Operators of solar plants lose output to faulty modules that only show up as hot spots. Walking the rows with a hand-held camera takes days. One such operator wants its own crews to fly the rows along planned routes with a small battery quadcopter that folds for transport. It owns the aircraft and pays for every repair, so the crew must be able to replace a broken arm or leg on site.

The aircraft carries two cameras that the operator has already chosen. The thermal unit is 33 mm wide, 38 deep and 37 high plus a 12 mm lens, and weighs 95 g. The visible-light unit is 26 × 24 × 38 mm and 55 g. Both look the same way. Crews already own chargers for 14.8 V packs.

It flies in dry weather but stands in dew and strong sun. The maker is a small instrument firm with hand-tool assembly benches. It can pay for a dozen moulds and dies at most, and has no laminating shop.

| Need | Target or limit |
|---|---|
| Volume | 500 a year |
| Flight time with cameras | 30 min |
| Take-off mass | 2.3 kg |
| Power in hover | 270 W |
| Wind | force 6, to 14 m/s |
| Live video | 3 km |
| Camera view | level to straight down with the aircraft level; horizon held at tilts to 25° |
| Transport case, inside | 330 × 260 × 270 mm, nothing removed but the battery if need be |
| Hard landing | 3 times its weight, no break |
| Arm or leg exchange | 10 min, hand tools |
| Air temperature | −10 to 45 °C |
| Works cost without cameras | €1,200, tooling included |

## Design

**What the flight asks for**

1. *Energy.* Half an hour at 270 W is 135 Wh. A four-cell 10 Ah pack holds 14.8 × 10 = 148 Wh and weighs 785 g. With 15% kept in reserve that leaves 126 Wh, or 28 minutes at 270 W, so even at that power the pack falls two minutes short of the half hour.

2. *Rotor size.* I choose 297 mm propellers on a 500 mm motor diagonal. Neighbouring shafts are 354 mm apart, so the discs clear by 57 mm. At 2.3 kg each rotor lifts 5.6 N over 0.069 m², which ideally takes 33 W. With half the power lost in blades, motor and controller, four need about 260 W. Propellers of 254 mm would need 297/254 times that, over 300 W, so they lose.

3. *Mass.* Bought parts alone come to about 1.5 kg. With frame, arms and wiring I estimate 2.58 kg, which raises the rotors' hover power to about 310 W; cameras, radios and controllers add some 15 W. A 13 Ah pack of the same cells would add 235 g and only about three minutes, at 2.8 kg, so with these cells I stay at 10 Ah.

4. *Load cases.* At 7,000 rpm each rotor gives 13 N, or 52 N in all against 25 N of weight. One arm then bends its hinge with 13 N × 134 mm = 1.74 N·m. A hard landing on one leg is 3 × 2.58 × 9.81 = 76 N.

**Folding into the case**

5. *Which way the arms go.* With arms out, the discs span 651 mm. Unscrewing the arms would need tools at every site, so they swing flat on upright hinges. The front arms go back 121° and the rear arms forward 136°. If all hinges stood equally far from the centreline, the folded arms would collide. The rear hinges therefore stand 94 mm out and the front ones 62 mm, and the rear arms lie outside.

6. *Blades.* Each blade swings on a 4 mm shoulder screw and lies back along its arm. At full speed a 7 g blade pulls 0.007 × 0.068 × 733² = 256 N. Its eye has (9.6 − 4.1) × 3.5 = 19 mm², so 13 MPa on average and about three times that at the hole's edge. Whether warm nylon bears this for long isn't shown; an overspeed and endurance run must settle it before release.

7. *Holding an arm open.* A screw clamp can be forgotten, so I use a detent. Two 5 mm balls, each pushed by 50 N at 11 mm radius, enter seats that lie 0.6 mm beyond the stops. They keep pressing the arm home: 2 × 50 × 11 × 1.4/2.07 = 0.74 N·m before friction, about 0.45 after it.

8. *Hinge.* The pivot turns in two acetal bushes 7.2 mm apart, centre to centre. Each takes 1.74/0.0072 = 242 N on 12 × 5 mm, or 4 MPa. The pivot is hollow, so the leads twist inside it instead of hanging in a loop outside.

**A stiff deck in a light hull**

9. *Frame.* The hinges bolt to a 2 mm aluminium deck that closes a shallow ASA tub. Carbon plate would be lighter, but without a laminating shop it has to be bought in, and the cost aim decides for aluminium, pocketed 1.2 mm deep where nothing bears. ASA stands the sun.

10. *Arms.* Glass-filled nylon, 1.4 mm thick. At the waist's section (I about 2,200 mm⁴) the tip rises about 0.9 mm at full thrust; ASA would give about 2 mm. Arms and blades need a UV-stabilised grade, which the model doesn't name yet.

11. *Shared parts.* One arm, one hinge housing and one leg each serve every place. Separate shells, covers, legs and housings would take the tool count from 11 to 15, over the limit.

12. *Legs.* They hold the tub 150 mm up. With the thermal lens pointing down, 32 mm remain below it. The crossbars carry the aerials, and the compass 150 mm from the pack's axis.

**Steady cameras**

13. Three direct-drive motors hang on four silicone dampers. Travel is ±45° in yaw, ±35° in roll, and 30° up to 90° down in pitch. Bent sheet links join the motors; milled cheeks hold the cameras.

| Axis | Needs | Has |
|---|---|---|
| Rotor, hover | 0.11 N·m | 0.16 rated |
| Rotor, 7,000 rpm | 0.22 N·m, estimated | 0.23 peak; too close to call, so measure it and lower the governed speed if need be |
| Arm, held open | 0.23 N·m motor reaction | 0.45 |
| Arm, folding by hand | 1.2 N·m | 9 N at the pod |
| Yaw, tilted 25° | 0.3 kg × 12 mm × sin 25° = 0.015 N·m | 0.04 rated |
| Roll | 0.3 kg × 5 mm imbalance = 0.015 N·m | 0.04 rated |
| Pitch | 0.2 kg × 5 mm = 0.010 N·m | 0.05 rated |

**Power and leads**

14. The pack slides in from behind onto a plug that takes 60 A at peak, and one runner refuses it upside down. Its own button switches it, so it goes in and out dead. A power board feeds four arms at up to 14 A each, 56 A in all at 14.8 V; the flight controller holds the pack's total to 60 A. Two supply wires and a signal pair rise through each pivot to one plug in the arm root. The gimbal harness runs through the hollow motor shafts. Both of our own boards are varnished against dew, with contacts masked; this coat has still to be entered in the model.

**Making**

- Tub, canopy, roof, legs, battery cap and latch: injection-moulded ASA. They need draft and even walls; the canopy needs three slides.
- Arm shells and covers: moulded glass-filled nylon. Blades likewise, with a mould for each hand.
- Hinge housings: 2,000 a year pay for a die. They are cast, then bored, drilled and tapped in one set-up.
- Pivots and bushes: turned. Detent plates: laser-cut stainless steel, hardened.
- Deck and damper plates: laser-cut; the deck's pockets are then milled. Links: cut and bent once. Hubs and cheeks: milled.
- Springs: coiled. Power board and speed controllers: placed and reflowed.
- Bought: motors, cameras, pack, flight controller, radios, dampers, plugs and fasteners.

**Assembly and service**

1. Melt the inserts into the tub; fit leg sockets, power board, flight controller and radio.
2. Build the hinges on the deck, then screw on the canopy with its roof.
3. Draw the arm leads through the pivots, fit their plugs, connect the deck's leads and close the tub.
4. Build and run each arm on the bench. Plug it in and fix it with two screws.
5. Fit damper mount, legs and gimbal, then propellers and battery.

Machine screws next to ASA have a nylon patch, because liquid thread lock would crack it. For repair, an arm comes off with two screws and one plug, a leg with four screws and its lead plugs. The body opens once the arms are off.

**Check against the brief**

| Target | Verdict |
|---|---|
| 500 a year | Met in layout: 11 moulds and dies of 12 |
| 30 min | Missed: 148 Wh × 0.85 / 325 W = 23 min, perhaps 18 if the rotors lose more |
| 2.3 kg | Missed: about 2.58 kg estimated |
| 270 W | Missed: about 325 W |
| Force 6 | To be tested; 0.05 m² of drag area gives 6 N and a 13° tilt |
| 3 km video | To be tested |
| Camera view | Met: 90° down, 30° up, 35° in roll |
| Case | Met: about 294 × 232 × 241 mm folded, battery in |
| Hard landing | To be tested |
| Exchange in 10 min | To be tested |
| −10 to 45 °C | To be tested, with dew and strong sun |
| €1,200 | Not costed; quotes for tools and parts must settle it before moulds are ordered. Shared parts, the cast housing and the aluminium deck serve it |

Weak spots: over half the mass is bought, so trimming my own parts alone will hardly recover the flight time. Half an hour takes 325 × 0.5 / 0.85 = 191 Wh, so the 10 Ah pack must give way to a 14.8 V one of denser cells that holds this in 785 g and still gives 60 A; it will cost more and may need a longer bay. If the rotors lose so much that today's pack lasts only 18 minutes, half an hour takes 148 × 30/18 = 247 Wh and that pack falls short too, so hover power must be measured before it is chosen. For mass and power I know no cheap cure: will the buyer take 2.58 kg and 325 W? The arm plugs are rated 15 A and see 14 A at full thrust, but 16 A once the pack sags to 13 V. Each speed controller must therefore cap its supply current at 15 A, or the plugs must be larger. The arms have no positive lock, only the detent. One that folds in flight drops the aircraft, so each hinge must get a sprung pin that snaps in by itself at the open stop and is pulled to fold; the housing's die has to make room for it. The cameras cannot look straight down while the nose is tipped up. The body is not sealed against rain.

I have yet to put the pins and the denser pack into the model below. Both hold up its release: the pins because people stand under it, the pack because its size sets the canopy's mould.

design.py (build123d, millimetres) builds the pieces and their assembly, and ends with product, the parts list, where each made piece names the folder of its shop programs. Its other words: bodies: what moves as one, the first standing still; joins: how the copies of a body hold; joints: a tree, each at 0 in the pose drawn; stops: copies that meet at the end of a range; followers: pushed along until they touch; springs: their two ends; cables: drawn only; order: each copy with the way it comes from, and how far; show: about six seconds of the product at work; yearly: how many are made in a year; spec: the ratings, loads, sizes and flows of such a product; drives: what moves each axis; balances: it walks, flies, swims or balances. Part 1 of 3:

FILE: design.py
"""Folding quadcopter for solar plant inspection. The nose points to -y, the aircraft's left side to +x."""

import functools
import math

from build123d import *


# ---------------------------------------------------------------- layout
DIAGONAL, ARM_L = 500, 134
FRONT_OPEN, REAR_OPEN = -31, 52  # way of the left arms, degrees from +x
FRONT_FOLD, REAR_FOLD = 121, -136  # the front arms swing back, the rear arms forward and outside them, with room for the gathered blades
TUB_Z, TUB_H, PLATE_T = 150, 18, 2
DECK_Z = TUB_Z + TUB_H + PLATE_T
DRAFT, SHUT_OFF = 1.0, 3  # lean of moulded walls, and of window edges where the mould's halves meet
INSIDE_R, BOSS_FILLET, RIB_FILLET, TIE_FILLET = 0.8, 0.7, 0.5, 0.4  # inside corners of mouldings: between walls, of bosses in a wall, at ribs and posts, at low ribs

# ---------------------------------------------------------------- fasteners
M2_CLEAR, M25_CLEAR, M25_COARSE, M3_CLEAR = 2.4, 2.9, 3.2, 3.4
PILOT_D, PILOT_DEPTH, POST_D = 1.8, 5.6, 4.6  # for the 2.2 mm screws in plastic
TAPPING_CLEAR = 2.6
M25_INSERT, M3_INSERT = (3.5, 4), (4, 5)  # heat-set inserts, drawn at the diameter of their holes (thread + 1); the knurl that melts in is 0.5 larger
M25_BOSS_D, M3_BOSS_D = 6.4, 7.4

# ---------------------------------------------------------------- frame
TUB_WALL, TUB_EDGE_R, TUB_DRAFT = 1.6, 4, 1.5
LOBE_R, WAIST_X, FRAME_FRONT, FRAME_REAR = 25, 47, -108.5, 85
FRAME_BAYS = [(13, FRAME_FRONT - 15, -15), (WAIST_X + 20, -57, -20), (WAIST_X + 6, 23, -6), (40, FRAME_REAR + 30, -30)]  # hollow corners: x, y, radius
LOBE_SCREW_R, FRONT_LOBE_SCREWS, REAR_LOBE_SCREWS = 21.3, (-85, -19), (0, 105)
EDGE_SCREWS = [(28, -111.5), (56, 35.5)]
DECK_WINDOWS = [(-73, 52, 26), (-20, 54, 68), (45, 54, 50)]  # y, width, length
# Pockets in the deck's underside, by their corners' centres. It stays solid round the hinges and screws, over the tub's wall and ribs, and across nose and tail
DECK_POCKET_DEPTH, DECK_POCKET_R = 1.2, 3.5
DECK_POCKETS = [[(33, -87), (43, -87), (47, -80), (39.5, -64), (33, -64)], [(33.5, -54), (40.5, -54), (40.5, -25), (33.5, -25)], [(33.5, -15), (40.5, -15), (40.5, 12), (33.5, 12)],
                [(33.5, 22), (40.5, 22), (48, 37.5), (33.5, 37.5)], [(33.5, 47.5), (60, 47.5), (60, 52.5), (33.5, 52.5)], [(43, 62.5), (67, 62.5), (67, 79), (43, 78.5)]]
TUB_RIB_T, TUB_RIB_H, LEG_BOSS_H, COLUMN_DRAFT = 1.1, 4.3, 6, 2.4
PAD_RIB_Y, PAD_RIB_FROM, HEEL_RIB_X = 7.5, 36, 71.5  # ribs that lead the legs' loads into the walls and the deck
HINGE_ROOM = [(7.2, LEG_BOSS_H), (12.6, 8.8), (17.3, 11.2)]  # radius and floor of the room that these ribs leave for a hinge
FRONT_LEAD_WAY, REAR_LEAD_WAY, FORK_R, FORK_L, FORK_GAP, FORK_H = 189, 192, 21, 4, 5.1, 11  # a fork grips each arm's supply leads
USB_W, USB_Z = 13, 6.3  # notch for the flight controller's USB-C plug
BREATHER_D, BREATHER_Z = 2.5, 3.2  # low in the nose, so that it drains the floor too
HARNESS_Y, PLUG_WAY_D, HARNESS_D = -66, 13, 9  # ways for the gimbal's plugs and its harness

# ---------------------------------------------------------------- arm hinge, z from the deck's top
COLLAR_D, COLLAR_H, BARREL_D, BARREL_L = 36, 4, 18, 8.2
HOUSING_DRAFT, EAR_D, EAR_BLEND = 1.5, 7.8, (6.1, 9.4, -2)
HOUSING_SCREW_R, HOUSING_SCREW_A = 14.3, 40
BUSH_D, BUSH_L, BUSH_FLANGE_D, BUSH_FLANGE_T, BUSH_PRESS = 14, 5, 16.5, 0.7, 0.06
PIVOT_D, PIVOT_PLAY, PIVOT_BORE = 12, 0.15, 8  # the play before the bushes are pressed in and close
# Each seat lies SEAT_LEAD beyond its stop: the greased balls stay on its rim and press the arm home with 0.45 N m, twice the motor's peak; 1.2 N m folds it.
BALL_D, BALL_R, SEAT_D, SEAT_LEAD, POCKET_D, POCKET_DEPTH = 5, 11, 4, 0.6, 5.2, 11.2
DETENT_D, DETENT_T, DETENT_WIRE, DETENT_COIL_D, DETENT_COILS, DETENT_FREE = 28.4, 1.5, 1, 5, 4, 9.4  # 50 N a ball
RIM_R, RIM_H, STOP_PLAY, LUG_HALF = 16.75, 2.1, 0.3, 8  # two teeth on the detent plate stop on two lugs inside the collar's rim
DOWEL_D, DOWEL_L, DOWEL_R, DOWEL_BORE = 2, 5, 13, 1.3  # spring pins, tight in plate and pivot
SHIM_D, SHIM_T, END_PLAY, CLIP_GROOVE_D, CLIP_T, PIVOT_TAIL = 24, 0.5, 0.2, 10, 1.2, 2  # the detent springs lift the pivot against its clip
CUP_H, CUP_FLOOR, CUP_RIM_H, CUP_RIM_D, CUP_MOUTH_D, CUP_PLAY = 15, 3.5, 9.5, 30, 34.4, 0.08
CUP_POCKET_R, CUP_HUB_R, CUP_LUG_W, CUP_WEB, CUP_POCKET_CORNER = 17.1, 8, 6, 1.8, 3.5  # two pockets leave rim and floor thick only at the screws, pins and shank
GROMMET_FLANGE, GROMMET_L, MOUTH_CHAMFER = 0.8, 5, 0.3
PLATE_Z = COLLAR_H + BUSH_FLANGE_T + END_PLAY
ARM_RISE = PLATE_Z + DETENT_T
BALL_Z = PLATE_Z - math.sqrt((BALL_D / 2) ** 2 - (SEAT_D / 2 - SEAT_LEAD) ** 2)
BALL_RISE = math.sqrt((BALL_D / 2) ** 2 - (DETENT_COIL_D / 2 - DETENT_WIRE) ** 2)  # of its centre over the spring: the ball nests in the end coil
DETENT_FITTED = BALL_Z - BALL_RISE - (COLLAR_H - POCKET_DEPTH)
SHIM_Z = -BARREL_L - BUSH_FLANGE_T - SHIM_T
CLIP_Z = SHIM_Z - CLIP_T
SHANK_L = ARM_RISE - CLIP_Z + PIVOT_TAIL

# ---------------------------------------------------------------- arm, x from the hinge, z from its underside
ROOT_R, POD_R, POD_H, POD_WALL, ARM_WALL, ROOT_WALL, COVER_T, ARM_EDGE_R = 21, 21, 18.5, 1.8, 1.4, 2.2, 2, 3
SHOULDER_Y, WAIST_Y, WAIST_FROM, WAIST_TO = 15, 12.5, 48, 103
ARM_FLANK = [(22, SHOULDER_Y + 20, -20), (33, SHOULDER_Y - 20, 20), (WAIST_FROM, WAIST_Y + 20, -20), (WAIST_TO, WAIST_Y + 30, -30)]  # x, y, radius
ARM_CROWN = [(-25, 20.2, 2.6), (0, 22, 3), (25, 21, 3.4), (55, 19, 3.8), (95, 18.3, 3.2), (125, 18, 1), (160, 17.8, 0.5)]  # x, height, fall at the sides
ROOT_SCREW_Z, ROOT_SCREW_SINK, ROOT_SINK_D, WIRE_GAP = 6.2, 0.15, 5.6, 10
COVER_SCREWS = [(x, side * 7.5) for x in (24.5, 108.5) for side in (1, -1)]
LIP_T, LIP_H, LIP_PLAY = 1, 1.8, 0.15
ARM_RIBS, ARM_RIB_Z = (52, 70, 88), 14.5
BUFFER_X, BUFFER_Z, BUFFER_D, BUFFER_H = 28, 6.5, 7, 4
LAMP_X, LAMP_D = 107.5, 3
ESC_X, ESC_ENDS, ESC_W, ESC_Z, BOARD_T, BOARD_CORNER_R = 70, (-42, 35), 19, 6.6, 1.6, 2
ESC_HOLES = [(-38.5, 0), (31.5, 0)]
ESC_SUPPLY, ESC_SIGNAL, ESC_LAMP, ESC_PHASES = [(-38.5, 6.2), (-38.5, -6.2)], (-24, -5.5), (31, -6), [(-1.5, 2), (10, 2), (21.5, 2)]
DRAIN_R, DRAIN_D, SHAFT_HOLE_D = 15.5, 3, 10
PHASE_SLOT_W, PHASE_SLOT_H, PHASE_SLOT_L, COVER_END, UNDER_EDGE = 8.6, 8, 3.4, 118.5, 0.6
ARM_PLUG_W, ARM_PLUG_H, ARM_SOCKET_L, ARM_PLUG_L, ARM_PLUG_NOSE, ARM_PLUG_GRIP = 13.6, 5.3, 11, 7, 6, 0.04  # XT30 (2+2): supply and pulses, inside the root
ARM_SOCKET_AT, ARM_SOCKET_TURN, ARM_PLUG_POLES = (1.8, 4.6, 16.6), -15, (4, -1, -5)  # its mouth; minus, plus and pulses across it

# ---------------------------------------------------------------- motor 2814, z from its base
MOTOR_HOLES = [(0, 12.5), (0, -12.5), (9.5, 0), (-9.5, 0)]  # M3 on the 19 and 25 mm cross of 28 mm motors
BASE_D, BASE_H, TUBE_D, SHAFT_D = 30, 4.6, 11.6, 4
STATOR_D, STATOR_Z, STATOR_H, SLOTS, MAGNETS, AIR_GAP = 28, 6.5, 14, 12, 14, 0.3
BELL_D, BELL_Z, BELL_SHOULDER, BELL_TOP_D, MOTOR_H, BELL_ROOF, SHAFT_PILOT = 35, 5.2, 17, 22, 26, 4.6, 3
BEARING_D, BEARING_W, BEARING_RING_D, BEARING_PRESS, BEARING_BOND = 9, 4, 5.6, 0.01, 0.03  # 684; the lower one is pressed into the stator, the upper one bonded
UPPER_BEARING_Z = STATOR_Z + STATOR_H - BEARING_W

# ---------------------------------------------------------------- propeller
HUB_R, HUB_END_R, HUB_WAIST = 10, 5.2, (12.2, 10.4, -5)
HUB_FLOOR, HUB_SLOT, HUB_ROOF, HUB_BLOCK_X = 3, 5, 2, 8.4
HUB_H = HUB_FLOOR + HUB_SLOT + HUB_ROOF
HUB_SCREW_Y, HUB_SINK_D, HUB_SINK = 6, 6, 3.6
FORK_LEAD_IN, FORK_LEAD_HALF, FORK_CUTTER_D = 0.7, 65, 10  # chamfer under the fork's roof, which squeezes the wave washer in
BLADE_X, BLADE_PIN_D, BLADE_EYE_D, BLADE_ROOT_T, BLADE_FOOT_T, BLADE_EDGE, BLADE_SWING = 13.5, 4, 9.6, 3.5, 0.8, 0.7, 96
BLADE_COLLAR_D, BLADE_COLLAR_H = 6.1, 0.5  # keeps the wave washer on the blade
BLADE_ROWS = [(0, -4.2, 4.2, 1, 3), (9, -4.4, 4.5, 2, 3), (16, -6, 7.5, 14, 3), (28, -9.5, 16.5, 20, 3), (42, -12, 25, 17.5, 2.8),
              (60, -10.5, 20, 15.5, 2.4), (85, -8.5, 14, 12.5, 2), (110, -6.5, 9, 10.5, 1.6), (135, -4.5, 5, 9, 1.3)]  # x, leading y, trailing y, pitch angle, thickness
BLADE_CAMBER, CHORD_STEPS, CHORD_FULLNESS = 0.05, [0, 0.12, 0.32, 0.55, 0.8, 1], [0, 0.66, 1, 0.82, 0.42, 0]  # 13 N a rotor at 7,000 rpm
GATE_FLAT = 0.5  # keeps the gate's scar clear of the hub
BLADE_Z = HUB_FLOOR + BLADE_FOOT_T + BLADE_ROOT_T / 2

# ---------------------------------------------------------------- canopy, z from the deck's top
CANOPY_H, CANOPY_WALL, NOSE_Y, NOSE_R, FLANK_X, FLANK_R, FLANK_Y, CANOPY_REAR, TAIL_X = 50, 1.3, -107, 95, 44.5, 900, -10, FRAME_REAR, 42
NOSE_CORNER, TAIL_R = (32, -92.5, 9), 3.5
RECESS_X, RECESS_FRONT, RECESS_REAR, RECESS_R = 29.5, -81, 54, 6
RECESS_MOUTH = (60, -108, 67)  # x, front y and rear y of its splayed ends
RECESS_CEILING, RECESS_BLEND = [(-117, 47), (-64, 41.5), (-28, 41.5), (14, 45.8), (76, 45.8)], 120  # y, z
VENTS, VENT_PITCH, VENT_W, VENT_Z, VENT_H = 7, 8.2, 2.6, 17.5, 24
SIDE_VENTS, SIDE_VENT_Y, SIDE_VENT_PITCH, SIDE_VENT_W, SIDE_VENT_Z, SIDE_VENT_H = 6, -46, 9, 1.8, 34, 10
CANOPY_SCREWS = [(side * x, y) for x, y in ((23, -92), (34.5, 74)) for side in (1, -1)]
ROOF_SCREWS = [(side * 35.5, y, RECESS_CEILING[k][1]) for y, k in ((-50, 1), (42, 3)) for side in (1, -1)]
FLOOR_WINDOWS = [(-77.5, 32, 14), (-41, 34, 24), (30, 34, 82)]  # y, width, length
RUNNER_X, RUNNER_W, RUNNER_H, KEEPER_X, KEEPER_W = 22, 1.1, 1.2, 24, 0.9  # rails under and over the pack, from the door to the plug
KEY_H, KEY_GROOVE_W = 2.5, 2.6  # the left runner stands in a groove, so the door refuses a pack that is upside down
ROOF_WALL, ROOF_TAIL, ROOF_EDGE_R, TAIL_H = 1.4, 3, 2.4, 4  # the battery's latch catches behind the thick tail
ROOF_TABS = [((15, -101), (15, -110)), ((37.5, -75), (46, -75)), ((39.5, -10), (48, -10)), ((38, 58), (46, 58))]  # ribs whose tips locate the roof in the canopy
TAB_T, TAB_H = 0.9, 1.5
ROOF_CROWN = [(-112, 7.5, 7.5), (-85, 14.5, 9), (-50, 19.5, 10.5), (-10, 21.3, 11.5), (30, 20, 11.5), (55, 16.5, 10.5), (68, 11.5, 6.8),
              (77, TAIL_H + 0.8, 0.8), (82, TAIL_H + 0.1, 0.2), (90, TAIL_H + 0.1, 0.2)]  # y, height, fall at the sides
GNSS_Y, GNSS_Z, GNSS_W, GNSS_PITCH = -10, 9, 42, 35

# ---------------------------------------------------------------- battery and latch, z from the deck's top
PACK_W, PACK_H, PACK_FRONT, PACK_PLAY = 55, 47, -60, 0.3
PACK_Z = CANOPY_WALL + RUNNER_H
CAP_L, CAP_WALL, CAP_GAP, CAP_R = 13, 1.6, 0.3, 3
CAP_Y = CANOPY_REAR + CAP_GAP + CAP_L
PACK_REAR = CAP_Y - CAP_WALL
CAP_SCREWS = [(side * 21, z) for z in (11, 38) for side in (1, -1)]
PULL_W, PULL_DROP = 28, 6  # a finger hooks behind this lip while the thumb presses the latch
POWER_BUTTON_D, POWER_BUTTON_RIM, POWER_BUTTON_Z, POWER_BUTTON_SINK, GAUGE_D, GAUGE = 12, 15, 25, 1.5, 2, [(x, 14) for x in (-7.5, -2.5, 2.5, 7.5)]
BUTTON_W, BUTTON_L, LATCH_WALL, LATCH_TRAVEL, BARB_H, BARB_L, TONGUE_W, WING_W, WING_Y = 24, 10.4, 1.8, 2.4, 1.9, 4, 14, 3, -1.5
LATCH_Y, LATCH_Z = CANOPY_REAR + CAP_GAP + BUTTON_L / 2, CANOPY_H - PACK_PLAY - LATCH_WALL
STEM_D, STEM_BORE, STEM_L, WELL_Z = 8, 5.2, 11, 32
LATCH_WIRE, LATCH_COIL_D, LATCH_COILS, LATCH_FREE = 0.5, 4.7, 13, 27
LATCH_FITTED = CANOPY_H + TAIL_H - LATCH_WALL - WELL_Z
PLUG_W, PLUG_H, PLUG_NOSE, PLUG_L, PLUG_EAR_X, POST_H = 15.5, 8.1, 7.7, 11, 12.5, 5.7  # XT60i: the male shroud on the aircraft, the female nose in the pack
PLUG_WALL, PLUG_CORNER, PLUG_PIN_D, DATA_PIN_D, DATA_PIN_Z = 0.75, 2.6, 3.5, 0.8, 2
PLUG_Y, PLUG_Z = PACK_FRONT - PLUG_L / 2, CANOPY_WALL + POST_H
PLUG_RIB_T, PLUG_RIB_ENDS = 0.9, (-62, -77)  # two ribs brace each of the plug's posts against the flank as the pack goes in and out

# ---------------------------------------------------------------- avionics
POWER_Y, POWER_W, POWER_L, POWER_Z = -18, 75, 58, 6.2
POWER_HOLES = [(sx * 33, sy * 11) for sx in (1, -1) for sy in (1, -1)]
ARM_OUTLET_X, POWER_LOOM, GIMBAL_OUTLET, VIDEO_OUTLET = 23, (0, 25.7), (-33.5, 0), (31.5, -3.4)  # plugs on the power board
XT60_PITCH, XT30_PITCH, PACK_VOLTS, ROTOR_AMPS = 7.2, 5, 14.8, 14  # amps at the governed 7,000 rpm
CONTROLLER_Y, CONTROLLER_SIZE, FOAM_T = 56, (34, 50, 12), 2
# A unit's sockets: the way that each faces (degrees from +x), its place along that face, and its width and height. GH: for the JST GH plug of so many ways.
GH, XH2, USB_C, MICRO_SD, SOCKET_DEPTH = {n: (1.25 * n + 1.45, 4.3) for n in range(2, 7)}, (7.6, 4.3), (8.4, 2.6), (11.4, 1.2), 4
CONTROLLER_SOCKETS = {"front left": (0, -19, GH[2]), "receiver": (0, -10, GH[4]), "compass": (0, 1, GH[4]), "rear left": (0, 19, GH[2]),
                      "front right": (180, 19, GH[2]), "radio": (180, 10.5, GH[5]), "gimbal": (180, 0.5, GH[4]), "recorder": (180, -9.5, GH[5]), "rear right": (180, -19, GH[2]),
                      "power": (270, 8, GH[6]), "pack": (270, -8, GH[2]), "usb": (90, 0, USB_C)}
RADIO_Y, RADIO_SIZE, RADIO_SOCKETS = -89, (38, 22, 7), {"link": (90, 12, GH[5])}
VIDEO_Y, VIDEO_SIZE, VIDEO_SCREW_X = -89, (30, 9, 34), 10

# ---------------------------------------------------------------- leg: x outward, y from its middle, z from the floor
LEG_Y, LEG_WALL = -26, 1.8
LEG_BOW = [(-8, 91), (7, 90), (40, 86.5), (76, 81), (105, 75), (125, 67.5), (140, 56.5), (150, 45), (160, 31)]  # z, x of the open side
SKID_W = 13.5
LEG_ROWS = [(73, 158, 19, 22), (76, 148, 18.5, 20), (85.5, 120, 15.5, 13), (93.5, 76, 14.5, 11.5), (92.5, 42, 14, 11), (87, 21, 13.5, 11),
            (76, 9.8, SKID_W, 11), (60, SKID_W / 2, SKID_W, 11), (0, SKID_W / 2, SKID_W, 11)]  # y, z, width, depth
BAR_Z, BAR_W, BAR_DEPTH, BAR_END = 76, 13, 10, 93
LEG_RIB_T, LEG_RIB_SINK, LEG_RIBS, BAR_RIBS, BAR_FLAT = 1.2, 1.6, 15, (-85, -70, -42, -14, 14, 42, 70, 85), 4.6
PAD_Y, PAD_T, PAD_TOE, PAD_HEEL, PAD_W, PAD_DRAFT = 76, 4, 35, 52, 17.5, 0.6
TOE_SCREW_X, HEEL_SCREW_X = 41.5, 57.5  # one screw in the pad's toe and one inside the leg's channel
LEG_SCREWS = [(x, end * PAD_Y) for end in (1, -1) for x in (TOE_SCREW_X, HEEL_SCREW_X)]
LEAD_X, LEAD_D, LEG_SOCKET_D, LEG_SOCKET_L = 49.5, 5.5, 4.4, 8  # the lead in each upright plugs into a socket in the tub's floor
ANTENNA_Y, ANTENNA_SIZE, COMPASS_SIZE = 56, (0.4, 24, 4), (3, 18, 4.2)

# ---------------------------------------------------------------- gimbal
YAW_Y, PITCH_Y, AXIS_Z = -62, -78, 63
MOUNT_BOSS_H, MOUNT_SCREW_R = 4, 17
DAMPER_PITCH, DAMPER_D, DAMPER_H, DAMPER_NECK, DAMPER_LIP_D, DAMPER_LIP_H, DAMPER_BORE = 46, 14, 11, 8, 10, 1.6, 5
PLATE_EAR_R, PLATE_BAY_R, PLATE_HALF = 7.5, 30, 25
SPACER_D, SPACER_H = 4.5, 6
DAMPER_TRAVEL = 2.5  # until the anti-drop pins catch
GIMBAL_MOTOR, PITCH_MOTOR = (28, 14), (32, 15)  # diameter, length
STATOR_PCD, ROTOR_PCD, HOLLOW_D, GIMBAL_THREAD = 19, 14, 5, 4.6  # four M2.5 on each face
LINK_T, LINK_BEND_R, LINK_EYE_D, YAW_LINK_W, ROLL_LINK_W, LINK_SLOT = 3, 4, 24, 13, 16, (4, 9)
ROLL_FACE_Y = -38
CHEEK_T, CHEEK_HALF, CHEEK_R, HORN = 6, 22, 3, (21.5, 23, 2.5)
CHEEK_POCKET, CHEEK_POCKET_SIZE, CHEEK_POCKET_R, CHEEK_SEAT_R, CHEEK_CHANNEL = 4.5, (37.5, 36.5), 3.5, 2.5, 3  # the thermal camera covers the pocket
THERMAL_X, THERMAL_SIZE, THERMAL_SCREW = -6.5, (33, 38, 37), 14.5
LENS_D, LENS_L, LENS_Z = 28, 12, -4
VISIBLE_SIZE, VISIBLE_Y, VISIBLE_Z, VISIBLE_LENS = (26, 24, 38), -8, 1, (11, 3)
VISIBLE_SCREWS = [(-7, 7), (-7, -7)]
GYRO_SIZE, GYRO_SCREW_X = (20, 1.6, 14), 7
GIMBAL_BOARD_Y, GIMBAL_BOARD_SIZE, GIMBAL_LEAD_D = 20, (30, 17, 6), 1  # the controller lies behind the yaw axis, the recorder ahead of it
GIMBAL_SOCKETS = {"supply": (270, -9.3, XH2), "harness": (270, 0, GH[5]), "commands": (270, 9, GH[4])}
RECORDER_SOCKETS = {"commands": (90, 9.2, GH[5]), "cameras": (90, 0, GH[5]), "video": (90, -8, GH[2]), "card": (270, 0, MICRO_SD)}
UPPER_PLATE_Z = TUB_Z - MOUNT_BOSS_H - PLATE_T
LOWER_PLATE_Z = UPPER_PLATE_Z - DAMPER_H - PLATE_T
YAW_TOP = LOWER_PLATE_Z - SPACER_H
YAW_DROP = YAW_TOP - GIMBAL_MOTOR[1] - AXIS_Z
YAW_REACH = ROLL_FACE_Y + GIMBAL_MOTOR[1] - YAW_Y
CHEEK_X = THERMAL_X - THERMAL_SIZE[0] / 2 - CHEEK_T
OUTER_CHEEK_X = THERMAL_X + THERMAL_SIZE[0] / 2 + CHEEK_T
ROLL_REACH = PITCH_MOTOR[1] - CHEEK_X
ROLL_AHEAD = ROLL_FACE_Y - PITCH_Y

BASE = (Align.CENTER, Align.CENTER, Align.MIN)
TOP = (Align.CENTER, Align.CENTER, Align.MAX)
CUT = Mode.SUBTRACT


# ================================================================ construction aids
def tan(degrees):
    return math.tan(math.radians(degrees))


def polar(radius, degrees, centre=(0, 0)):
    return (centre[0] + radius * math.cos(math.radians(degrees)), centre[1] + radius * math.sin(math.radians(degrees)))


def mirrored(points):
    """The points and their images on the other side of x = 0, in order round an outline."""
    return [*points, *[(-p[0], *p[1:]) for p in reversed(points) if p[0]]]


def on_left(points):
    return [p for p in points if p[0] > 0]


def square(pitch):
    return [(sx * pitch / 2, sy * pitch / 2) for sx, sy in ((1, 1), (-1, 1), (-1, -1), (1, -1))]


def bolt_circle(diameter):
    return [polar(diameter / 2, 45 + 90 * k) for k in range(4)]


def at_height(points, z):
    return Locations(*[(x, y, z) for x, y in points])


def blend(rows, t):
    """The row at t on a smooth curve through rows (t, values...) that never overshoots them."""
    k = min(max(sum(row[0] <= t for row in rows) - 1, 0), len(rows) - 2)
    rate = lambda i, j: (rows[i + 1][j] - rows[i][j]) / (rows[i + 1][0] - rows[i][0])

    def slope(i, j):
        before, after = rate(max(i - 1, 0), j), rate(min(i, len(rows) - 2), j)
        return 2 * before * after / (before + after) if before * after > 0 else 0

    h = rows[k + 1][0] - rows[k][0]
    u = (t - rows[k][0]) / h
    return [(1 + 2 * u) * (1 - u) ** 2 * rows[k][j] + u * (1 - u) ** 2 * h * slope(k, j) + u * u * (3 - 2 * u) * rows[k + 1][j] + u * u * (u - 1) * h * slope(k + 1, j)
            for j in range(len(rows[0]))]


def stations(rows, count):
    return [blend(rows, rows[0][0] + (rows[-1][0] - rows[0][0]) * k / count) for k in range(count + 1)]


def outline(circles, inset=0.0, z=0.0):
    """The face inside a belt that runs anticlockwise round circles (x, y, radius); a negative radius makes a hollow corner."""
    circles = [(x, y, r - inset) for x, y, r in circles]
    normals = [math.degrees(math.atan2(b[1] - a[1], b[0] - a[0]) - math.acos((a[2] - b[2]) / math.dist(a[:2], b[:2])))
               for a, b in zip(circles, circles[1:] + circles[:1])]
    on = lambda circle, angle: (*polar(circle[2], angle, circle), z)
    edges = []
    for k, circle in enumerate(circles):
        start, end = normals[k - 1], normals[k]
        sweep = (end - start) % 360 if circle[2] > 0 else -((start - end) % 360)
        edges.append(Edge.make_three_point_arc(on(circle, start), on(circle, start + sweep / 2), on(circle, end)))
        edges.append(Edge.make_line(on(circle, end), on(circles[(k + 1) % len(circles)], end)))
    return Face(Wire(edges))


def drafted(circles, z0, z1, inset=0.0, draft=DRAFT):
    """A prism on an outline, from its widest face at z0 to z1."""
    return Solid.make_loft([outline(circles, inset, z0).outer_wire(), outline(circles, inset + abs(z1 - z0) * tan(draft), z1).outer_wire()], ruled=True)


def rounded_box(width, length, radius, x=0.0, y=0.0):
    return [(x + sx * (width / 2 - radius), y + sy * (length / 2 - radius), radius) for sx, sy in ((1, -1), (1, 1), (-1, 1), (-1, -1))]


def sector(inner, outer, middle, half):
    arcs = [[polar(radius, middle + k * half) for k in steps] for radius, steps in ((outer, (-1, 0, 1)), (inner, (1, 0, -1)))]
    return Face(Wire([edge for arc, other in (arcs, arcs[::-1]) for edge in (Edge.make_three_point_arc(*arc), Edge.make_line(arc[-1], other[0]))]))


def boss(diameter, z_tip, z_root, draft=0.6):
    """A round post that has its diameter at its free end."""
    height = abs(z_root - z_tip)
    return Solid.make_cone(diameter / 2, diameter / 2 + height * tan(draft), height, Plane((0, 0, z_tip), z_dir=(0, 0, z_root - z_tip)))


def insert_hole(size, way=1):
    """Tapered, and deeper than the insert."""
    return boss(size[0] + 0.04, 0, way * (size[1] + 1), -0.6)


def rib(a, b, thickness, z_tip, z_root, draft=0.6):
    """A rib from a to b that has its thickness at its free edge."""
    return drafted([(*a, thickness / 2), (*b, thickness / 2)], z_tip, z_root, draft=-draft)


def crown(rows, half, lower, count, across):
    """All that lies under a roof of arcs through rows (place, height, fall at the sides)."""
    spot = lambda t, u, z: (u, t, z) if across == "x" else (t, u, z)
    sections = []
    for t, height, fall in stations(rows, count):
        left, right = spot(t, -half, height - fall - lower), spot(t, half, height - fall - lower)
        sides = Wire.make_polygon([right, spot(t, half, -20), spot(t, -half, -20), left], close=False)
        sections.append(Wire([Edge.make_three_point_arc(left, spot(t, 0, height - lower), right), *sides.edges()]))
    return Solid.make_loft(sections)


def turned(profile):
    """A solid of revolution about z from its half section (radius, z)."""
    return Solid.revolve(Face(Wire.make_polygon([(r, 0, z) for r, z in profile])), 360, Axis.Z)


def upper_edges(solid, above):
    return [edge for edge in solid.edges() if min(v.Z for v in edge.vertices()) > above]


def inside_corners(solid):
    """The edges along which two faces meet in a sharp hollow."""
    faces = {}
    for face in solid.faces():
        for edge in face.edges():
            faces.setdefault(edge, []).append(face)
    normals = {edge: [face.normal_at(edge @ 0.5) for face in pair] for edge, pair in faces.items() if len(pair) == 2}
    return [edge for edge, (a, b) in normals.items() if a.cross(b).dot(edge % 0.5) < -0.3]


def blended(solid, features, radius, mode=Mode.ADD):
    """A wall with ribs or bosses on it, rounded where they meet it. With mode=CUT the solid is the room inside the wall."""
    with BuildPart() as part:
        add(solid)
        add(features, mode=mode)
        fillet(part.edges(Select.NEW), radius)
    return part.part


ROTOR_XY = DIAGONAL / 2 / math.sqrt(2)
FRONT_HINGE = polar(-ARM_L, FRONT_OPEN, (ROTOR_XY, -ROTOR_XY))
REAR_HINGE = polar(-ARM_L, REAR_OPEN, (ROTOR_XY, ROTOR_XY))

# Each corner: its name, side, hinge, the way its arm points, its fold, whether its rotor turns clockwise, and how its propeller stands.
CORNERS = [(name, side, (side * hinge[0], hinge[1]), way if side > 0 else 180 - way, side * fold, clockwise, angle)
           for name, side, hinge, way, fold, clockwise, angle in (("front left", 1, FRONT_HINGE, FRONT_OPEN, FRONT_FOLD, False, 59),
                                                                  ("front right", -1, FRONT_HINGE, FRONT_OPEN, FRONT_FOLD, True, 112),
                                                                  ("rear left", 1, REAR_HINGE, REAR_OPEN, REAR_FOLD, True, 144),
                                                                  ("rear right", -1, REAR_HINGE, REAR_OPEN, REAR_FOLD, False, 37))]
# One housing serves all corners: its lugs lie along the arm's mid swing, and the width of the plate's teeth sets the fold.
HOUSING_PLACES = [Location((*hinge, 0), (0, 0, way + fold / 2)) for _, _, hinge, way, fold, _, _ in CORNERS]
HOUSING_SCREWS = [polar(HOUSING_SCREW_R, end + side * HOUSING_SCREW_A) for end in (0, 180) for side in (1, -1)]
BALL_PLACES, DOWEL_PLACES = [(0, BALL_R), (0, -BALL_R)], [(0, DOWEL_R), (0, -DOWEL_R)]

FRAME_PLAN = mirrored([FRAME_BAYS[0], (*FRONT_HINGE, LOBE_R), *FRAME_BAYS[1:3], (*REAR_HINGE, LOBE_R), FRAME_BAYS[3]])
DECK_SCREWS = mirrored([*[polar(LOBE_SCREW_R, a, FRONT_HINGE) for a in FRONT_LOBE_SCREWS], *[polar(LOBE_SCREW_R, a, REAR_HINGE) for a in REAR_LOBE_SCREWS], *EDGE_SCREWS])
TOE_COLUMNS = mirrored([(TOE_SCREW_X, LEG_Y - PAD_Y)])  # each ties a front leg's toe straight to the deck
DECK_INSERTS = DECK_SCREWS + TOE_COLUMNS
LEG_INSERTS = mirrored([(x, LEG_Y + y) for x, y in LEG_SCREWS])
LEAD_HOLES = mirrored([(LEAD_X, LEG_Y + end * PAD_Y) for end in (1, -1)])
LEAD_WAYS = [Location((*hinge, 0), (0, 0, 90 + side * ((FRONT_LEAD_WAY if "front" in name else REAR_LEAD_WAY) - 90))) for name, side, hinge, *_ in CORNERS]
POWER_SCREWS = [(x, POWER_Y + y) for x, y in POWER_HOLES]
MOUNT_HOLES = [polar(MOUNT_SCREW_R, 90 * k) for k in range(4)]
MOUNT_SCREWS = [(x, YAW_Y + y) for x, y in MOUNT_HOLES]
DAMPERS = [(x, YAW_Y + y) for x, y in square(DAMPER_PITCH)]
TETHERS = DAMPERS[::2]


# ================================================================ frame
@functools.cache
def tub_body(wall):
    with BuildPart() as part:
        add(drafted(FRAME_PLAN, TUB_H, wall, wall, TUB_DRAFT))
        fillet(part.edges().group_by(Axis.Z)[0], TUB_EDGE_R - wall)
    return part.part


def pad_ribs():
    """Over the left leg's pads. They bear on the deck and run into the walls."""
    front, ahead, behind, heel, short = LEG_Y - PAD_Y + PAD_RIB_Y, LEG_Y + PAD_Y - PAD_RIB_Y, LEG_Y + PAD_Y + PAD_RIB_Y, HEEL_SCREW_X + PAD_RIB_Y, TUB_RIB_T / 4
    tall = lambda a, b: rib(a, b, TUB_RIB_T, TUB_H, 0, 0.5)
    across = [tall((PAD_RIB_FROM, y), (x, y)) for x, y in ((FRONT_HINGE[0] + LOBE_R, front), (heel - short, ahead), (REAR_HINGE[0] + LOBE_R, behind))]
    along = [tall((HEEL_RIB_X, front - short), (HEEL_RIB_X, FRONT_HINGE[1] - LOBE_R)), tall((heel, behind - short), (heel, LEG_Y + PAD_Y - LOBE_R))]
    with BuildPart() as part:
        add(blended(across, along, BOSS_FILLET))
        with Locations(FRONT_HINGE, REAR_HINGE):
            add([boss(2 * radius, floor, TUB_H + 1, DRAFT) for radius, floor in HINGE_ROOM], mode=CUT)
    return part.part


def floor_features():
    """The left leg's bosses, the low ribs that tie them to the tall ones, the power board's posts and the forks for the arms' leads."""
    front, rear, reach = LEG_Y - PAD_Y, LEG_Y + PAD_Y, PAD_RIB_Y - TUB_RIB_T / 4
    with BuildPart() as part:
        with Locations((TOE_SCREW_X, front)):
            add(boss(M25_BOSS_D, TUB_H, 0, COLUMN_DRAFT))
        with Locations((HEEL_SCREW_X, front), (TOE_SCREW_X, rear), (HEEL_SCREW_X, rear)):
            add(boss(M3_BOSS_D, LEG_BOSS_H, 0))
        for x in (TOE_SCREW_X, HEEL_SCREW_X):
            add([rib((x, a), (x, b), TUB_RIB_T + 0.2, LEG_BOSS_H, 0) for a, b in ((front, front + reach), (rear - reach, rear + reach))])
        add(rib((HEEL_SCREW_X, front + 1), (FRONT_HINGE[0] + LOBE_R, front + 1), 2 * TUB_RIB_T, LEG_BOSS_H, 0))
        add(rib((TOE_SCREW_X, front + 2 * PAD_RIB_Y - reach), (TOE_SCREW_X, rear - 2 * PAD_RIB_Y + reach), TUB_RIB_T, TUB_RIB_H, 0))
        with Locations(*on_left(POWER_SCREWS)):
            add(boss(POST_D, POWER_Z, 0))
        with Locations(*LEAD_WAYS[::2]):
            add([rib(*[(x, side * (FORK_GAP + TUB_RIB_T) / 2) for x in (FORK_R, FORK_R + FORK_L)], TUB_RIB_T, FORK_H, 0) for side in (1, -1)])
    return part.part


def usb_notch():
    return drafted(rounded_box(USB_W, 16, 1, y=FRAME_REAR + 4), USB_Z, TUB_H + 1, draft=-SHUT_OFF)


def frame_tub_blank():
    """The moulding before the breather is drilled in its nose, and the way for the gimbal's plugs in its floor."""
    root = TUB_WALL / 2
    with BuildPart() as walls:
        add(tub_body(0))
        add(tub_body(TUB_WALL), mode=CUT)
        split(bisect_by=Plane.YZ)
    with BuildPart() as deck_bosses:
        with Locations(*on_left(DECK_SCREWS)):
            add(boss(M25_BOSS_D, TUB_H, 0))
    half = walls.part
    for features, radius in ((deck_bosses.part, BOSS_FILLET), (pad_ribs(), RIB_FILLET), (floor_features(), TIE_FILLET)):
        half = blended(half, features & tub_body(root), radius)
    with BuildPart() as tub:
        add(half)
        mirror(about=Plane.YZ)
    gimbal_bosses = [Pos(*at) * boss(M25_BOSS_D, -MOUNT_BOSS_H, root, 2) for at in MOUNT_SCREWS] + [Pos(*at) * boss(M25_BOSS_D, M25_INSERT[1] + 2.2, root) for at in TETHERS]
    with BuildPart() as part:
        add(blended(tub.part, gimbal_bosses, RIB_FILLET))
        with at_height(DECK_INSERTS, TUB_H):
            add(insert_hole(M25_INSERT, -1), mode=CUT)
        with at_height(DECK_SCREWS, 0):
            add(boss(M25_CLEAR - 0.2, TUB_EDGE_R - 1, TUB_H), mode=CUT)
        with at_height(TOE_COLUMNS, 0):
            add([boss(M3_CLEAR, LEG_BOSS_H + 1.5, 0), boss(M25_CLEAR - 0.2, TUB_H / 2, TUB_H)], mode=CUT)
        with at_height(LEG_INSERTS, 0):
            add(insert_hole(M3_INSERT), mode=CUT)
        with at_height(MOUNT_SCREWS, -MOUNT_BOSS_H):
            add(insert_hole(M25_INSERT), mode=CUT)
        with at_height(TETHERS, 0):
            add(insert_hole(M25_INSERT), mode=CUT)
        with at_height(POWER_SCREWS, POWER_Z):
            Cylinder(PILOT_D / 2, PILOT_DEPTH - 0.2, align=TOP, mode=CUT)
        with at_height(LEAD_HOLES, 0):
            Cylinder(LEG_SOCKET_D / 2 + 0.05, 2 * TUB_WALL, align=BASE, mode=CUT)
        add(usb_notch(), mode=CUT)
    return part.part


def make_frame_tub():
    with BuildPart() as part:
        add(frame_tub_blank())
        with Locations((0, FRAME_FRONT, BREATHER_Z)):
            Cylinder(BREATHER_D / 2, 6 * TUB_WALL, rotation=(90, 0, 0), mode=CUT)
        with Locations((0, HARNESS_Y)):
            Cylinder(PLUG_WAY_D / 2, 2 * TUB_WALL, align=BASE, mode=CUT)
    return part.part


def barrel_plan():
    x, y, r = EAR_BLEND
    return [circle for end in (1, -1) for circle in ((0, 0, BARREL_D / 2), (end * x, end * y, r), (0, end * BALL_R, EAR_D / 2), (-end * x, end * y, r))]


def deck_blank():
    """The plate before its pockets are milled."""
    with BuildPart() as part:
        with BuildSketch():
            add(outline(FRAME_PLAN))
            for y, width, length in DECK_WINDOWS:
                add(outline(rounded_box(width, length, 6, y=y)), mode=CUT)
            with Locations(*HOUSING_PLACES):
                add(outline(barrel_plan(), -0.15), mode=CUT)
                with Locations(*HOUSING_SCREWS):
                    Circle(M25_CLEAR / 2, mode=CUT)
            with Locations(*DECK_INSERTS, *CANOPY_SCREWS):
                Circle(M25_COARSE / 2, mode=CUT)
        extrude(amount=PLATE_T)
    return part.part


def deck_pockets():
    return [outline([(side * x, y, DECK_POCKET_R) for x, y in corners[::side]]) for side in (1, -1) for corners in DECK_POCKETS[::side]]


def make_deck():
    with BuildPart() as part:
        add(deck_blank())
        extrude(deck_pockets(), DECK_POCKET_DEPTH, dir=(0, 0, 1), mode=CUT)
    return part.part


# ================================================================ arm hinge
def housing_blank():
    """The die casting before its bore, pockets and threads are cut."""
    with BuildPart() as part:
        add(boss(COLLAR_D, 0, COLLAR_H + RIM_H, -HOUSING_DRAFT))
        add(drafted(barrel_plan(), 0, -BARREL_L, draft=HOUSING_DRAFT))
        with BuildSketch(Plane.XY.offset(COLLAR_H)):
            Circle(RIM_R)
            add([sector(DETENT_D / 2 + STOP_PLAY, COLLAR_D, middle, LUG_HALF) for middle in (0, 180)], mode=CUT)
        extrude(amount=RIM_H, mode=CUT)
        fillet(part.edges().filter_by_position(Axis.Z, COLLAR_H - 0.01, COLLAR_H + 0.01).filter_by(Plane.XY), 0.5)
    return part.part


def make_hinge_housing():
    with BuildPart() as part:
        add(housing_blank())
        with Locations((0, 0, COLLAR_H)):
            CounterSinkHole(BUSH_D / 2, BUSH_D / 2 + 0.3, counter_sink_angle=90)
        with at_height(BALL_PLACES, COLLAR_H):
            Cylinder(POCKET_D / 2, POCKET_DEPTH, align=TOP, mode=CUT)
        with at_height(HOUSING_SCREWS, 0):
            Cylinder(1.25, COLLAR_H, align=BASE, mode=CUT)  # M2.5
    return part.part


def make_hinge_bush():
    with BuildPart() as part:
        Cylinder(BUSH_FLANGE_D / 2, BUSH_FLANGE_T, align=BASE)
        Cylinder((BUSH_D + BUSH_PRESS) / 2, BUSH_L, align=TOP)
        chamfer(part.edges().group_by(Axis.Z)[0], 0.3)
        Cylinder(PIVOT_D / 2, 3 * BUSH_L, mode=CUT)
    return part.part


def socket_radius(z):
    """Of the cone in the arm's root that sits on the pivot's cup."""
    return ROOT_R - ROOT_WALL - (z - COVER_T) * tan(DRAFT)


def cup_pockets():
    with BuildSketch() as pockets:
        Circle(CUP_POCKET_R)
        Circle(CUP_HUB_R, mode=CUT)
        Rectangle(CUP_LUG_W, CUP_MOUTH_D + 1, mode=CUT)
        fillet([v for v in pockets.vertices() if abs(v.X) < CUP_LUG_W], CUP_POCKET_CORNER)
    return pockets.sketch


def make_hinge_pivot():
    shank, groove_z, edge = (PIVOT_D - PIVOT_PLAY) / 2, CLIP_Z - ARM_RISE, 0.4
    cup = lambda z: socket_radius(z) - CUP_PLAY
    with BuildPart() as part:
        add(turned([(PIVOT_BORE / 2, MOUTH_CHAMFER - SHANK_L), (PIVOT_BORE / 2 + MOUTH_CHAMFER, -SHANK_L), (shank - edge, -SHANK_L), (shank, edge - SHANK_L),
                    (shank, groove_z), (CLIP_GROOVE_D / 2, groove_z),
                    (CLIP_GROOVE_D / 2, groove_z + CLIP_T + 0.1), (shank, groove_z + CLIP_T + 0.1), (shank, 0), (cup(0), 0), (cup(CUP_H - edge), CUP_H - edge),
                    (cup(CUP_H) - edge, CUP_H), (CUP_MOUTH_D / 2, CUP_H), (CUP_MOUTH_D / 2, CUP_RIM_H + 1), (CUP_RIM_D / 2, CUP_RIM_H), (CUP_RIM_D / 2, CUP_FLOOR),
                    (PIVOT_BORE / 2 + 0.8, CUP_FLOOR), (PIVOT_BORE / 2, CUP_FLOOR - 0.8)]))
        extrude(Pos(0, 0, CUP_WEB) * cup_pockets(), CUP_H, dir=(0, 0, 1), mode=CUT)
        with Locations(*DOWEL_PLACES):
            Cylinder(DOWEL_D / 2, CUP_FLOOR, align=BASE, mode=CUT)
        with Locations((0, 0, ROOT_SCREW_Z)):
            Cylinder(1.25, 2 * ROOT_R, rotation=(90, 0, 0), mode=CUT)  # M2.5
    return part.part


def detent_blank(fold):
    """The plate before the holes for its pins are drilled."""
    seat = abs(fold) / 2 + math.degrees(SEAT_LEAD / BALL_R)
    with BuildPart() as part:
        with BuildSketch():
            Circle(DETENT_D / 2)
            add([sector(BALL_R, RIM_R - STOP_PLAY, middle, 90 - abs(fold) / 2 - LUG_HALF) for middle in (90, -90)])
            Circle(PIVOT_D / 2 + 0.15, mode=CUT)
            with Locations(*[polar(BALL_R, ball + end * seat) for ball in (90, -90) for end in (1, -1)]):
                Circle(SEAT_D / 2, mode=CUT)
        extrude(amount=DETENT_T)
    return part.part


def make_detent_plate(fold):
    with BuildPart() as part:
        add(detent_blank(fold))
        with Locations(*DOWEL_PLACES):
            Cylinder(DOWEL_D / 2, DETENT_T, align=BASE, mode=CUT)
    return part.part


def make_front_detent_plate():
    return make_detent_plate(FRONT_FOLD)


def make_rear_detent_plate():
    return make_detent_plate(REAR_FOLD)


def make_detent_spring():
    return ring(DETENT_COIL_D, DETENT_COIL_D - 2 * DETENT_WIRE, DETENT_FITTED)


# ================================================================ arm
ARM_SOCKET = Location(ARM_SOCKET_AT, (0, 0, ARM_SOCKET_TURN))
ARM_PLAN = [(0, 0, ROOT_R), *[(x, -y, r) for x, y, r in ARM_FLANK], (ARM_L, 0, POD_R - 1.2), *ARM_FLANK[::-1]]


@functools.cache
def arm_beam(wall):
    with BuildPart() as part:
        add(drafted(ARM_PLAN, COVER_T - bool(wall), 30, wall))
        add(crown(ARM_CROWN, ROOT_R + 1, wall, 18, "y"), mode=Mode.INTERSECT)
        fillet(upper_edges(part.part, POD_H / 2), ARM_EDGE_R - wall)
    return part.part


def pod_bore():
    with BuildPart() as part:
        with Locations((ARM_L, 0)):
            add(boss(2 * (POD_R - POD_WALL), POD_H + 1, COVER_T, -DRAFT))
        fillet(part.edges().group_by(Axis.Z)[0], 0.8)
    return part.part


def phase_slot():
    """Lets the motor's wires into the pod, and keeps them below the bell."""
    return drafted(rounded_box(2 * PHASE_SLOT_L, PHASE_SLOT_W, 0.8, ARM_L - POD_R), 0, PHASE_SLOT_H, draft=SHUT_OFF)


def arm_shell_blank():
    """The moulding before the two screw holes are drilled in its root."""
    with BuildPart() as socket:
        add(boss(2 * (ROOT_R - 0.9), 0, 25))
        add(boss(2 * socket_radius(0), 0, 25, -DRAFT), mode=CUT)
        add(drafted(rounded_box(ROOT_R, WIRE_GAP, 1, ROOT_R), 0, 25), mode=CUT)
    ribs = [rib((x, -ROOT_R), (x, ROOT_R), LIP_T, ARM_RIB_Z, 25) for x in ARM_RIBS]
    posts = [Pos(*at) * boss(POST_D, COVER_T, 25) for at in COVER_SCREWS]
    with BuildPart() as room:
        add(blended(arm_beam(ARM_WALL), [*ribs, *posts], RIB_FILLET, CUT))
        add(socket.part, mode=CUT)
        fillet([edge for edge in room.edges(Select.NEW) if (edge @ 0.5).Z > CUP_H and math.hypot((edge @ 0.5).X, (edge @ 0.5).Y) < socket_radius(0)], ROOT_WALL / 2)
        with Locations((ARM_L, 0)):
            add(boss(2 * POD_R, 0, 25), mode=CUT)
        for angle in (60, 180, 300):
            add(rib(polar(CUP_MOUTH_D / 2 + 0.3, angle), polar(ROOT_R, angle), LIP_T + 0.2, CUP_H, 25), mode=CUT)
        with Locations(ARM_SOCKET):
            add(drafted(rounded_box(ARM_SOCKET_L - 3, ARM_PLUG_W + 0.6, 0.5, ARM_SOCKET_L / 2 - 0.5), ARM_PLUG_H / 2, 10, draft=-DRAFT), mode=CUT)
            add([rib(*[(x, side * (ARM_PLUG_W + LIP_T + 0.2) / 2) for x in (0.5, ARM_SOCKET_L - 1.5)], LIP_T, -1, 10) for side in (1, -1)], mode=CUT)
    with BuildPart() as part:
        with Locations((ARM_L, 0)):
            add(boss(2 * POD_R, COVER_T, POD_H, -DRAFT))
            Cylinder(POD_R, COVER_T, align=BASE)
        fillet(part.edges().group_by(Axis.Z)[-1], 0.7)
        chamfer(part.edges().group_by(Axis.Z)[0], UNDER_EDGE)
        add(arm_beam(0))
        add(room.part, mode=CUT)
        add(pod_bore(), mode=CUT)
        add(phase_slot(), mode=CUT)
        with BuildSketch():
            with Locations((ARM_L, 0)):
                Circle(SHAFT_HOLE_D / 2)
                with Locations(*MOTOR_HOLES):
                    Circle(M3_CLEAR / 2)
                with Locations(*bolt_circle(2 * DRAIN_R)):
                    Circle(DRAIN_D / 2)
        extrude(amount=COVER_T, mode=CUT)
        for x, y in COVER_SCREWS:
            with Locations((x, y)):
                add(boss(PILOT_D, COVER_T, blend(ARM_CROWN, x)[1] - ARM_WALL - 0.5, -0.5), mode=CUT)
    return part.part


ROOT_SCREW_Y = ROOT_R - (ROOT_SCREW_Z - COVER_T) * tan(DRAFT) - ROOT_SCREW_SINK


def make_arm_shell():
    with BuildPart() as part:
        add(arm_shell_blank())
        for side in (1, -1):
            with Locations(Plane((0, side * ROOT_SCREW_Y, ROOT_SCREW_Z), z_dir=(0, side, 0))):
                add(turned([(0, -3), (M25_CLEAR / 2, -3), (M25_CLEAR / 2, (M25_CLEAR - ROOT_SINK_D) / 2), (ROOT_SINK_D / 2 + 0.5, 0.5), (0, 0.5)]), mode=CUT)
    return part.part

def make_arm_cover():
    lip_y = WAIST_Y - ARM_WALL - LIP_PLAY - LIP_T / 2
    with BuildPart() as part:
        extrude(outline(ARM_PLAN), COVER_T, dir=(0, 0, 1))
        chamfer(part.edges().group_by(Axis.Z)[0], UNDER_EDGE)
        split(bisect_by=Plane.YZ.offset(COVER_END), keep=Keep.BOTTOM)
        with BuildSketch(Plane.XY.offset(COVER_T)):
            with Locations(*[((WAIST_FROM + WAIST_TO) / 2, side * lip_y) for side in (1, -1)]):
                SlotOverall(WAIST_TO - WAIST_FROM, LIP_T)
        extrude(amount=LIP_H)
        with Locations((ESC_X, 0)):
            with at_height(ESC_HOLES, 0):
                add(boss(POST_D, ESC_Z, COVER_T))
            with at_height(ESC_HOLES, ESC_Z):
                Cylinder(PILOT_D / 2, PILOT_DEPTH - 0.2, align=TOP, mode=CUT)
        with BuildSketch():
            Circle(socket_radius(0))
            with Locations(*COVER_SCREWS):
                Circle(TAPPING_CLEAR / 2)
            with Locations((LAMP_X, 0)):
                Circle(LAMP_D / 2 + 0.05)
            with Locations((ARM_L, 0)):
                Circle(POD_R + 2 * LIP_PLAY)
        extrude(amount=COVER_T, mode=CUT)
    return part.part


def make_speed_controller():
    with BuildPart() as part:
        add(bare_board(ESC_ENDS[1] - ESC_ENDS[0], ESC_W, ESC_HOLES, sum(ESC_ENDS) / 2))
        for wires, hole_d in ((ESC_SUPPLY, 2.15), (ESC_PHASES, 1.6)):  # for 16 and 18 AWG
            with Locations(*wires):
                Cylinder(hole_d / 2, BOARD_T, align=BASE, mode=CUT)
    return part.part


def make_power_board():
    return bare_board(POWER_W, POWER_L, POWER_HOLES)


def bare_board(width, length, holes, middle=0):
    with BuildPart() as part:
        with BuildSketch():
            with Locations((middle, 0)):
                RectangleRounded(width, length, BOARD_CORNER_R)
            with Locations(*holes):
                Circle(TAPPING_CLEAR / 2, mode=CUT)
        extrude(amount=BOARD_T)
    return part.part


# ================================================================ propeller
def hub_plan():
    x, y, r = HUB_WAIST
    return [circle for end in (1, -1) for circle in ((end * x, -end * y, r), (end * BLADE_X, 0, HUB_END_R), (end * x, end * y, r), (0, 0, HUB_R))]


FORK_CUTTER_R, FORK_CUTTER_Z = HUB_END_R - FORK_LEAD_IN - 0.5 + FORK_CUTTER_D / 2, HUB_FLOOR + HUB_SLOT - 0.5


def fork_lead_in():
    """What a 45 degree dovetail cutter takes on its way round the fork's end, about the blade's pin."""
    r, high = FORK_CUTTER_D / 2, FORK_CUTTER_D / 4
    section = Wire.make_polygon([(*polar(FORK_CUTTER_R - inward, -FORK_LEAD_HALF), FORK_CUTTER_Z + z) for inward, z in ((0, 0), (r, 0), (r - high, high), (0, high))])
    ends = [Solid.make_cone(r, r - high, high, Plane((*polar(FORK_CUTTER_R, side * FORK_LEAD_HALF), FORK_CUTTER_Z))) for side in (1, -1)]
    return [Solid.revolve(Face(section), 2 * FORK_LEAD_HALF, Axis.Z), *ends]


def make_hub():
    with BuildPart() as part:
        extrude(outline(hub_plan()), HUB_H, dir=(0, 0, 1))
        for end in (1, -1):
            with Locations((end * (HUB_BLOCK_X + BLADE_X), 0, HUB_FLOOR)):
                Box(2 * BLADE_X, 4 * HUB_R, HUB_SLOT, align=BASE, mode=CUT)
            with Locations(Location((end * BLADE_X, 0, 0), (0, 0, 90 - 90 * end))):
                for cutter in fork_lead_in():
                    add(cutter, mode=CUT)
            with Locations((end * BLADE_X, 0, HUB_H)):
                Cylinder(BLADE_PIN_D / 2, HUB_ROOF, align=TOP, mode=CUT)
                Hole(1.5)  # M3
            with Locations((0, end * HUB_SCREW_Y, HUB_H)):
                CounterBoreHole(M3_CLEAR / 2, HUB_SINK_D / 2, HUB_SINK)
        Hole(SHAFT_D / 2 + 0.015)
    return part.part


def blade_section(row):
    """Upper and lower points of one section, from the leading edge back."""
    x, lead, trail, angle, thick = row
    camber = BLADE_CAMBER * (trail - lead) * min(angle / 7, 1) ** 2
    edge = BLADE_EDGE + (thick - 0.6 - BLADE_EDGE) * max(1 - angle / 7, 0)
    sides = ([], [])
    for u, full in zip(CHORD_STEPS, CHORD_FULLNESS):
        y = lead + u * (trail - lead)
        for side, points in zip((1, -1), sides):
            points.append(Vector(x, y, -y * tan(angle) + camber * (4 * u * (1 - u) - 0.7) + side * (edge + (thick - edge) * full) / 2))
    return sides


@functools.cache
def make_clockwise_blade():
    sections = []
    for row in stations(BLADE_ROWS, 27):
        upper, lower = blade_section(row)
        back = Edge.make_spline(upper, parameters=CHORD_STEPS)
        face = Edge.make_spline(lower[::-1], parameters=[1 - u for u in CHORD_STEPS[::-1]])
        sections.append(Wire([back, Edge.make_line(upper[-1], lower[-1]), face, Edge.make_line(lower[0], upper[0])]))
    with BuildPart() as part:
        add(Solid.make_loft(sections))
        eye, top, foot = BLADE_EYE_D / 2, BLADE_ROOT_T / 2, -BLADE_ROOT_T / 2 - BLADE_FOOT_T
        add(turned([(0, foot), (eye - BLADE_FOOT_T, foot), (eye, -top), (eye, top), (BLADE_COLLAR_D / 2, top), (BLADE_COLLAR_D / 2, top + BLADE_COLLAR_H), (0, top + BLADE_COLLAR_H)]))
        Cylinder(BLADE_PIN_D / 2 + 0.05, 2 * BLADE_ROOT_T, mode=CUT)
        split(bisect_by=Plane.YZ.offset(GATE_FLAT - BLADE_EYE_D / 2))
    return part.part


def make_anticlockwise_blade():
    """The red hubs turn the other way, so their blades must be the mirror image to give lift."""
    return mirror(make_clockwise_blade(), about=Plane.XZ)


# ================================================================ canopy
CANOPY_PLAN = mirrored([(0, NOSE_Y + NOSE_R, NOSE_R), NOSE_CORNER, (FLANK_X - FLANK_R, FLANK_Y, FLANK_R), (TAIL_X - TAIL_R, CANOPY_REAR - TAIL_R, TAIL_R)])
PLUG_SCREWS = [(side * PLUG_EAR_X, PLUG_Y) for side in (1, -1)]
VIDEO_SCREWS = [(side * VIDEO_SCREW_X, VIDEO_Y) for side in (1, -1)]
GNSS_SCREWS = [(x, GNSS_Y + y) for x, y in square(GNSS_PITCH)]


def recesses(grow):
    """The hollows in both flanks that take the folded pods and blades."""
    x, front, rear = RECESS_MOUTH
    with BuildPart() as part:
        with BuildSketch(Plane.YZ) as profile:
            Polygon((RECESS_CEILING[0][0], -2), (RECESS_CEILING[-1][0], -2), *[(y, z + grow) for y, z in RECESS_CEILING[::-1]], align=None)
            fillet(profile.vertices().filter_by_position(Axis.X, front, rear), RECESS_BLEND)
        extrude(amount=2 * x)
        add(drafted([(RECESS_X + RECESS_R, RECESS_FRONT, RECESS_R), (x, front, 3), (x, rear, 3), (RECESS_X + RECESS_R, RECESS_REAR, RECESS_R)], -1, CANOPY_H, -grow),
            mode=Mode.INTERSECT)
        fillet([edge for edge in part.edges(Select.NEW) if edge.center().Z > CANOPY_H / 2], INSIDE_R + grow)
        mirror(about=Plane.YZ)
    return part.part


def canopy_body(wall):
    with BuildPart() as part:
        add(drafted(CANOPY_PLAN, CANOPY_H, wall, wall))
        add(recesses(wall), mode=CUT)
    return part.part


def canopy_room():
    with BuildPart() as part:
        add(drafted(CANOPY_PLAN, CANOPY_H, CANOPY_WALL, CANOPY_WALL))
        add(recesses(CANOPY_WALL), mode=CUT)
        fillet({*part.edges(Select.NEW), *part.edges().group_by(Axis.Z)[0]}, INSIDE_R)
    return part.part


def battery_door():
    """The opening in the tail."""
    half = PACK_W / 2 + 0.6
    return drafted(rounded_box(2 * half, 40, 1, y=CANOPY_REAR + 12), CANOPY_WALL, CANOPY_H + 1, draft=-SHUT_OFF)


def vent_slots(count, pitch, width, height, plane, start, end):
    """Upright slots that widen outward along the plane's normal."""
    return [plane * drafted(rounded_box(width, height, 0.4 * width, (k - (count - 1) / 2) * pitch), start, end, draft=-0.6) for k in range(count)]


def nose_vents():
    return vent_slots(VENTS, VENT_PITCH, VENT_W, VENT_H, Plane((0, 0, VENT_Z), x_dir=(1, 0, 0), z_dir=(0, -1, 0)), -NOSE_Y - 9, -NOSE_Y + 3)


def side_vents(side):
    plane = Plane((0, SIDE_VENT_Y, SIDE_VENT_Z), x_dir=(0, side, 0), z_dir=(side, 0, 0))
    return vent_slots(SIDE_VENTS, SIDE_VENT_PITCH, SIDE_VENT_W, SIDE_VENT_H, plane, RECESS_X - 3, RECESS_X + 3)
